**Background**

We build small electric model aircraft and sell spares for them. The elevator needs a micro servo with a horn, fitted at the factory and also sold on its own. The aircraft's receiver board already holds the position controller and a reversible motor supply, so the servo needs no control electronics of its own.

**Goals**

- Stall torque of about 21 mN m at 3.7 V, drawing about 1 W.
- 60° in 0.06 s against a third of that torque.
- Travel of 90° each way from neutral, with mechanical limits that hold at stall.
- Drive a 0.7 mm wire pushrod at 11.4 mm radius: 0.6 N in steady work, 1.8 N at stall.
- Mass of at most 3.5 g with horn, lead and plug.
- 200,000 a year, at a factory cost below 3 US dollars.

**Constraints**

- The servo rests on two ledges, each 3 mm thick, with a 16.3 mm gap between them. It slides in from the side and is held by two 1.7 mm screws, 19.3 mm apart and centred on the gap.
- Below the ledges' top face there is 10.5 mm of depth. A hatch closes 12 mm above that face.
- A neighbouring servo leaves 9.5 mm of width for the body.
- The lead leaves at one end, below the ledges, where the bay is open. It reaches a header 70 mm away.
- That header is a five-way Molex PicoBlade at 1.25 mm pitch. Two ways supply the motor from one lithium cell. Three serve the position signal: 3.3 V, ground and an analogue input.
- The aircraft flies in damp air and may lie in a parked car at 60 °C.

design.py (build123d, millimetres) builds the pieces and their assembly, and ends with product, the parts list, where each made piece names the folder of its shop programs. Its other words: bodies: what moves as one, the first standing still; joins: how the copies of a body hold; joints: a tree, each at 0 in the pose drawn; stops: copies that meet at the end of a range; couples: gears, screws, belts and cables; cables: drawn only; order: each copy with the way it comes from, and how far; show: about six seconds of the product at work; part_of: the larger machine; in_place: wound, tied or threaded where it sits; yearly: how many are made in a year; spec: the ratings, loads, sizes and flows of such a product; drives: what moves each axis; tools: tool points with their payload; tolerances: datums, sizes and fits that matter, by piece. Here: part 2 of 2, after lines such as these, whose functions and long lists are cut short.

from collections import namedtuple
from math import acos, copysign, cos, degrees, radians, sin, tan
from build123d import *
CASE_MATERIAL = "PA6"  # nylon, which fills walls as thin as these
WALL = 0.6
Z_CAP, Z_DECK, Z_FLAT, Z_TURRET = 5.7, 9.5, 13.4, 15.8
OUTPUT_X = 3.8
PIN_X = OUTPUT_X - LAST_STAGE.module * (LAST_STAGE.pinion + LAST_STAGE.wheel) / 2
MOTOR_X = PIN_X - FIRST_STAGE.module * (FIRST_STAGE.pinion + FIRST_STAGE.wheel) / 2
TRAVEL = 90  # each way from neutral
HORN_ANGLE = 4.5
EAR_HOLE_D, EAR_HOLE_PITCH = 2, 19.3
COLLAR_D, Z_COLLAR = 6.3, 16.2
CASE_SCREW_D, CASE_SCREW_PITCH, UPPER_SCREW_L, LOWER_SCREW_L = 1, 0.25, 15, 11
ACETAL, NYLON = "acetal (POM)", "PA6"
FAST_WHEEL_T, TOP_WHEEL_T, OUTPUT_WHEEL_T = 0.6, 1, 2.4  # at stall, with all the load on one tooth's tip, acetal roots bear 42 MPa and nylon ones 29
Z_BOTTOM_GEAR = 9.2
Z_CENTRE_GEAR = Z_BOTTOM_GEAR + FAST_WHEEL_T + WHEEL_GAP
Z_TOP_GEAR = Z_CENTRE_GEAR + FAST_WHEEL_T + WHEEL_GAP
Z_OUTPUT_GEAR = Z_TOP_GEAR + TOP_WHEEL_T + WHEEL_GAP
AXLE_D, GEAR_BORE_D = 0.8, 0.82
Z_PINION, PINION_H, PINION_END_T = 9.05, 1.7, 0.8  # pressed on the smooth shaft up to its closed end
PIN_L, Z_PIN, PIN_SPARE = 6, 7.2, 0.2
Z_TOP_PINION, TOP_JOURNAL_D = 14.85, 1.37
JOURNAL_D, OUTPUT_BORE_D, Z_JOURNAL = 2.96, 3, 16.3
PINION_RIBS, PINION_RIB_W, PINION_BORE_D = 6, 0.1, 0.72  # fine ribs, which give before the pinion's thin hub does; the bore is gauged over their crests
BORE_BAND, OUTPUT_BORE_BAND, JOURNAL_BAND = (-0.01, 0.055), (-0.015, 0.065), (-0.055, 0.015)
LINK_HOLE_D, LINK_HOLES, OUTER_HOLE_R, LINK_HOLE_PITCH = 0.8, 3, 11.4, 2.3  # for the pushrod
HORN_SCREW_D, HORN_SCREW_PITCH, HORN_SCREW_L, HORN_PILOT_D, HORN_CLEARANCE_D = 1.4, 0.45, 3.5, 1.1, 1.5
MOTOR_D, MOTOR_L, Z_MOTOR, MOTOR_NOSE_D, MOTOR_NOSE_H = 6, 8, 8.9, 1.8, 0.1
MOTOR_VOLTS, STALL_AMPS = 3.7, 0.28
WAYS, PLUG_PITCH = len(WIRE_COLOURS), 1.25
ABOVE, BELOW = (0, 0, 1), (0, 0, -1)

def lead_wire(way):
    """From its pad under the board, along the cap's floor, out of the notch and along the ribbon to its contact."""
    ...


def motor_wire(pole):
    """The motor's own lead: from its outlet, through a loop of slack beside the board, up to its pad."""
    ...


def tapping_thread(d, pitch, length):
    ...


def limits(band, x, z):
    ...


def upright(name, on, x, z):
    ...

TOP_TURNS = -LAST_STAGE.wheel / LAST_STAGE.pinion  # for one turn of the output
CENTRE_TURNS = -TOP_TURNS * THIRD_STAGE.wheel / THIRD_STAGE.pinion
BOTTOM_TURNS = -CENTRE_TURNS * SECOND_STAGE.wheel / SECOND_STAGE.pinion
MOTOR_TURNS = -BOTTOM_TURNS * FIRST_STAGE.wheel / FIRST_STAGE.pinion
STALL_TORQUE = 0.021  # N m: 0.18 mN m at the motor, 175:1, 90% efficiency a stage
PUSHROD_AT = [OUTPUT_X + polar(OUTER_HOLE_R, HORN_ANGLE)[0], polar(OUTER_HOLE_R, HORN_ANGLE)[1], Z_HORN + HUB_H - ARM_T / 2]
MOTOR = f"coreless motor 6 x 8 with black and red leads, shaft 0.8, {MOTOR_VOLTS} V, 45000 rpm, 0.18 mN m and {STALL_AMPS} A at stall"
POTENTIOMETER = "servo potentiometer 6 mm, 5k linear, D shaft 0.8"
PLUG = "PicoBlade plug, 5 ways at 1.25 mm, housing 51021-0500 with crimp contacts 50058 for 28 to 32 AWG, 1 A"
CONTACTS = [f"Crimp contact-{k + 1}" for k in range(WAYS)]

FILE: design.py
product = {
    "name": "Five-wire sub-micro servo with horn",
    "yearly": 200000,
    "part_of": "model aircraft",
    "pieces": {
        "Gear cover": {"folder": "gear_cover", "material": CASE_MATERIAL, "finish": "black plastic"},
        "Middle case": {"folder": "middle_case", "material": CASE_MATERIAL, "finish": "black plastic"},
        "Bottom cap": {"folder": "bottom_cap", "material": CASE_MATERIAL, "finish": "black plastic"},
        "Motor pinion": {"folder": "motor_pinion", "material": ACETAL, "finish": "white plastic"},
        "Bottom gear": {"folder": "bottom_gear", "material": NYLON, "finish": "white plastic"},
        "Centre gear": {"folder": "centre_gear", "material": NYLON, "finish": "white plastic"},
        "Top gear": {"folder": "top_gear", "material": ACETAL, "finish": "white plastic"},
        "Output gear": {"folder": "output_gear", "material": ACETAL, "finish": "white plastic"},
        "Horn": {"folder": "horn", "material": "PA6", "finish": "#ecebee plastic"},
        "Solder board": {"folder": "solder_board", "material": "FR4", "finish": "green"},
        "Motor can": {"bought": MOTOR, "material": "steel, nickel plated", "finish": "nickel", "grams": 0.9},
        "Motor shaft": {"bought": MOTOR, "material": "stainless steel", "finish": "steel", "grams": 0.03},
        "Potentiometer body": {"bought": POTENTIOMETER, "material": "phenolic, brass bush", "finish": "black plastic", "grams": 0.15},
        "Potentiometer shaft": {"bought": POTENTIOMETER, "material": "brass", "finish": "brass", "grams": 0.035},
        "Motor capacitor": {"bought": "ceramic chip capacitor 0402, 100 nF, X7R, 16 V", "material": "ceramic, tinned ends", "finish": "#b59a72 plastic", "grams": 0.002},
        "Gear pin": {"bought": f"ISO2338 {AXLE_D}x{PIN_L}"},
        "Horn screw": {"bought": f"washer head tapping screw for plastics {HORN_SCREW_D} x {HORN_SCREW_L}, cross recess", "material": "steel, zinc plated",
                       "finish": "zinc steel", "grams": 0.09, "threads": tapping_thread(HORN_SCREW_D, HORN_SCREW_PITCH, HORN_SCREW_L)},
        "Upper case screw": {"bought": f"pan head tapping screw for plastics {CASE_SCREW_D} x {UPPER_SCREW_L}, cross recess", "material": "steel, nickel plated",
                             "finish": "nickel", "grams": 0.08, "threads": tapping_thread(CASE_SCREW_D, CASE_SCREW_PITCH, UPPER_SCREW_L)},
        "Lower case screw": {"bought": f"pan head tapping screw for plastics {CASE_SCREW_D} x {LOWER_SCREW_L}, cross recess", "material": "steel, nickel plated",
                             "finish": "nickel", "grams": 0.06, "threads": tapping_thread(CASE_SCREW_D, CASE_SCREW_PITCH, LOWER_SCREW_L)},
        "Strain relief": {"bought": "white RTV silicone adhesive, dispensed", "material": "silicone", "finish": "#e9e6e8 plastic", "grams": 0.02},
        "Plug housing": {"bought": PLUG, "material": "PA66", "finish": "#f1ece8 plastic", "grams": 0.06},
        "Crimp contact": {"bought": PLUG, "material": "phosphor bronze, tinned", "finish": "tin", "grams": 0.008},
    },
    "bodies": {
        "case": ["Middle case-1"],
        "output": ["Output gear-1", "Potentiometer shaft-1", "Horn-1", "Horn screw-1"],
        "top gear": ["Top gear-1"],
        "centre gear": ["Centre gear-1"],
        "bottom gear": ["Bottom gear-1"],
        "rotor": ["Motor shaft-1", "Motor pinion-1"],
    },
    "joins": [
        ["Motor can-1", "Middle case-1", "press"],
        ["Potentiometer body-1", "Middle case-1", "press"],
        ["Gear pin-1", "Middle case-1", "press"],
        ["Motor pinion-1", "Motor shaft-1", "press"],
        ["Output gear-1", "Potentiometer shaft-1", "press"],
        ["Solder board-1", "Potentiometer body-1", "solder"],
        ["Motor capacitor-1", "Solder board-1", "solder"],
        ["Strain relief-1", "Bottom cap-1", "glue"],
        ["Strain relief-1", "Middle case-1", "glue"],
    ],
    "joints": [
        {**upright("output", "case", OUTPUT_X, Z_COLLAR), "range": [-TRAVEL - HORN_ANGLE, TRAVEL - HORN_ANGLE]},
        upright("top gear", "case", PIN_X, Z_TOP_GEAR),
        upright("centre gear", "output", OUTPUT_X, Z_CENTRE_GEAR),
        upright("bottom gear", "case", PIN_X, Z_BOTTOM_GEAR),
        upright("rotor", "case", MOTOR_X, Z_MOTOR),
    ],
    "stops": [{"joint": "output", "at": end - HORN_ANGLE, "between": ["Output gear-1", "Gear cover-1"]} for end in (-TRAVEL, TRAVEL)],
    # The centre gear idles on the sensor's shaft, so its hinge counts from the output; the shaft itself turns only with the output.
    # Teeth and bores are greased; the grease is no piece
    "couples": [
        {"follows": "top gear", "drive": "output", "ratio": TOP_TURNS, "between": ["Top gear-1", "Output gear-1"]},
        {"follows": "centre gear", "drive": "top gear", "ratio": (CENTRE_TURNS - 1) / TOP_TURNS, "between": ["Centre gear-1", "Top gear-1"]},
        {"follows": "bottom gear", "drive": "centre gear", "ratio": BOTTOM_TURNS / (CENTRE_TURNS - 1), "between": ["Bottom gear-1", "Centre gear-1"]},
        {"follows": "rotor", "drive": "bottom gear", "ratio": MOTOR_TURNS / BOTTOM_TURNS, "between": ["Motor pinion-1", "Bottom gear-1"]},
    ],
    # The working load is a third of stall; 60 degrees then take 0.06 s.
    "drives": [{"joint": "output", "by": ["Motor can-1", "Motor shaft-1"], "rated": STALL_TORQUE / 3, "peak": STALL_TORQUE, "speed": 1000, "brake": False}],
    "tools": [{"on": "Horn-1", "at": PUSHROD_AT, "payload_kg": 0.06}],
    # Motor rail: the host's H-bridge on one lithium cell, 3.7 V, 0.28 A at stall; black and red wires to the board, 100 nF across them, and from there the motor's own two leads.
    # Sensor rail: the host's regulator, 3.3 V, 0.7 mA; white and brown wires to the ends of the track, yellow from the wiper to the host's analogue input.
    # There is no driver, brake or stop button in the servo: the host closes the loop and switches its bridge off.
    "cables": [*(lead_wire(way) for way in range(WAYS)), *(motor_wire(pole) for pole in range(2))],
    "order": [
        {"put": ["Middle case-1"]},
        {"group": "motor", "steps": [{"put": ["Motor can-1", "Motor shaft-1"]}, {"put": ["Motor pinion-1"], "from": ABOVE, "travel": 3}]},
        # Tags, ribbon and motor leads are soldered to the board outside the case, away from the nylon; the sensor is set to the middle of its track
        {"group": "sensor", "steps": [{"put": ["Solder board-1"]}, {"put": ["Motor capacitor-1"], "from": ABOVE, "travel": 3},
                                      {"put": ["Potentiometer body-1", "Potentiometer shaft-1"], "from": ABOVE, "travel": 3}]},
        {"put": ["@motor"], "from": BELOW, "travel": 12},
        {"put": ["@sensor"], "from": BELOW, "travel": 15},
        {"put": ["Plug housing-1", *CONTACTS], "from": ABOVE, "travel": 6},
        # The case stands on its cap in a nest, so that the cap's ribs back the sensor when the output gear is pushed on
        {"put": ["Bottom cap-1"], "from": BELOW, "travel": 8},
        {"put": ["Gear pin-1"], "from": ABOVE, "travel": 8},
        {"put": ["Bottom gear-1"], "from": ABOVE, "travel": 8},
        {"put": ["Centre gear-1"], "from": ABOVE, "travel": 8},
        {"put": ["Top gear-1"], "from": ABOVE, "travel": 8},
        {"put": ["Output gear-1"], "from": ABOVE, "travel": 8},
        {"put": ["Gear cover-1"], "from": ABOVE, "travel": 12},
        {"put": ["Upper case screw-1"], "from": ABOVE, "travel": 18},
        {"put": ["Lower case screw-1"], "from": BELOW, "travel": 14},
        {"put": ["Strain relief-1"], "in_place": "poured"},
        {"put": ["Horn-1"], "from": ABOVE, "travel": 5},
        {"put": ["Horn screw-1"], "from": ABOVE, "travel": 6},
    ],
    "tolerances": {
        "Gear cover": {"features": [limits(BORE_BAND, PIN_X, Z_TURRET), limits(OUTPUT_BORE_BAND, OUTPUT_X, Z_TURRET)]},
        "Motor pinion": {"features": [limits(BORE_BAND, PINION_BORE_D / 2, (PINION_H - PINION_END_T) / 2)]},
        "Bottom gear": {"features": [limits(BORE_BAND, 0, FAST_WHEEL_T)]},
        "Centre gear": {"features": [limits(BORE_BAND, 0, FAST_WHEEL_T)]},
        "Top gear": {"features": [limits(BORE_BAND, 0, TOP_WHEEL_T), limits(JOURNAL_BAND, TOP_JOURNAL_D / 2, Z_TURRET - WALL - Z_TOP_GEAR)]},
        "Output gear": {"features": [limits(JOURNAL_BAND, JOURNAL_D / 2, Z_TURRET - Z_OUTPUT_GEAR)]},
    },
    "show": [
        {"move": {"output": 45 - HORN_ANGLE}, "seconds": 0.8},
        {"move": {"output": -45 - HORN_ANGLE}, "seconds": 1.2},
        {"move": {"output": 80 - HORN_ANGLE}, "seconds": 1.4},
        {"move": {"output": -80 - HORN_ANGLE}, "seconds": 1.6},
        {"move": {"output": 0}, "seconds": 1},
    ],
    "spec": {"grams": 3.1, "volts": MOTOR_VOLTS, "watts": round(MOTOR_VOLTS * STALL_AMPS, 1), "mates": [["Gear cover-1", f"holes {EAR_HOLE_PITCH}"]],
             "loads": [{"joint": "output", "newton_metres": STALL_TORQUE},
                       {"on": "Horn-1", "newtons": 1000 * STALL_TORQUE / OUTER_HOLE_R, "way": [0, 1, 0], "at": PUSHROD_AT}]},
}
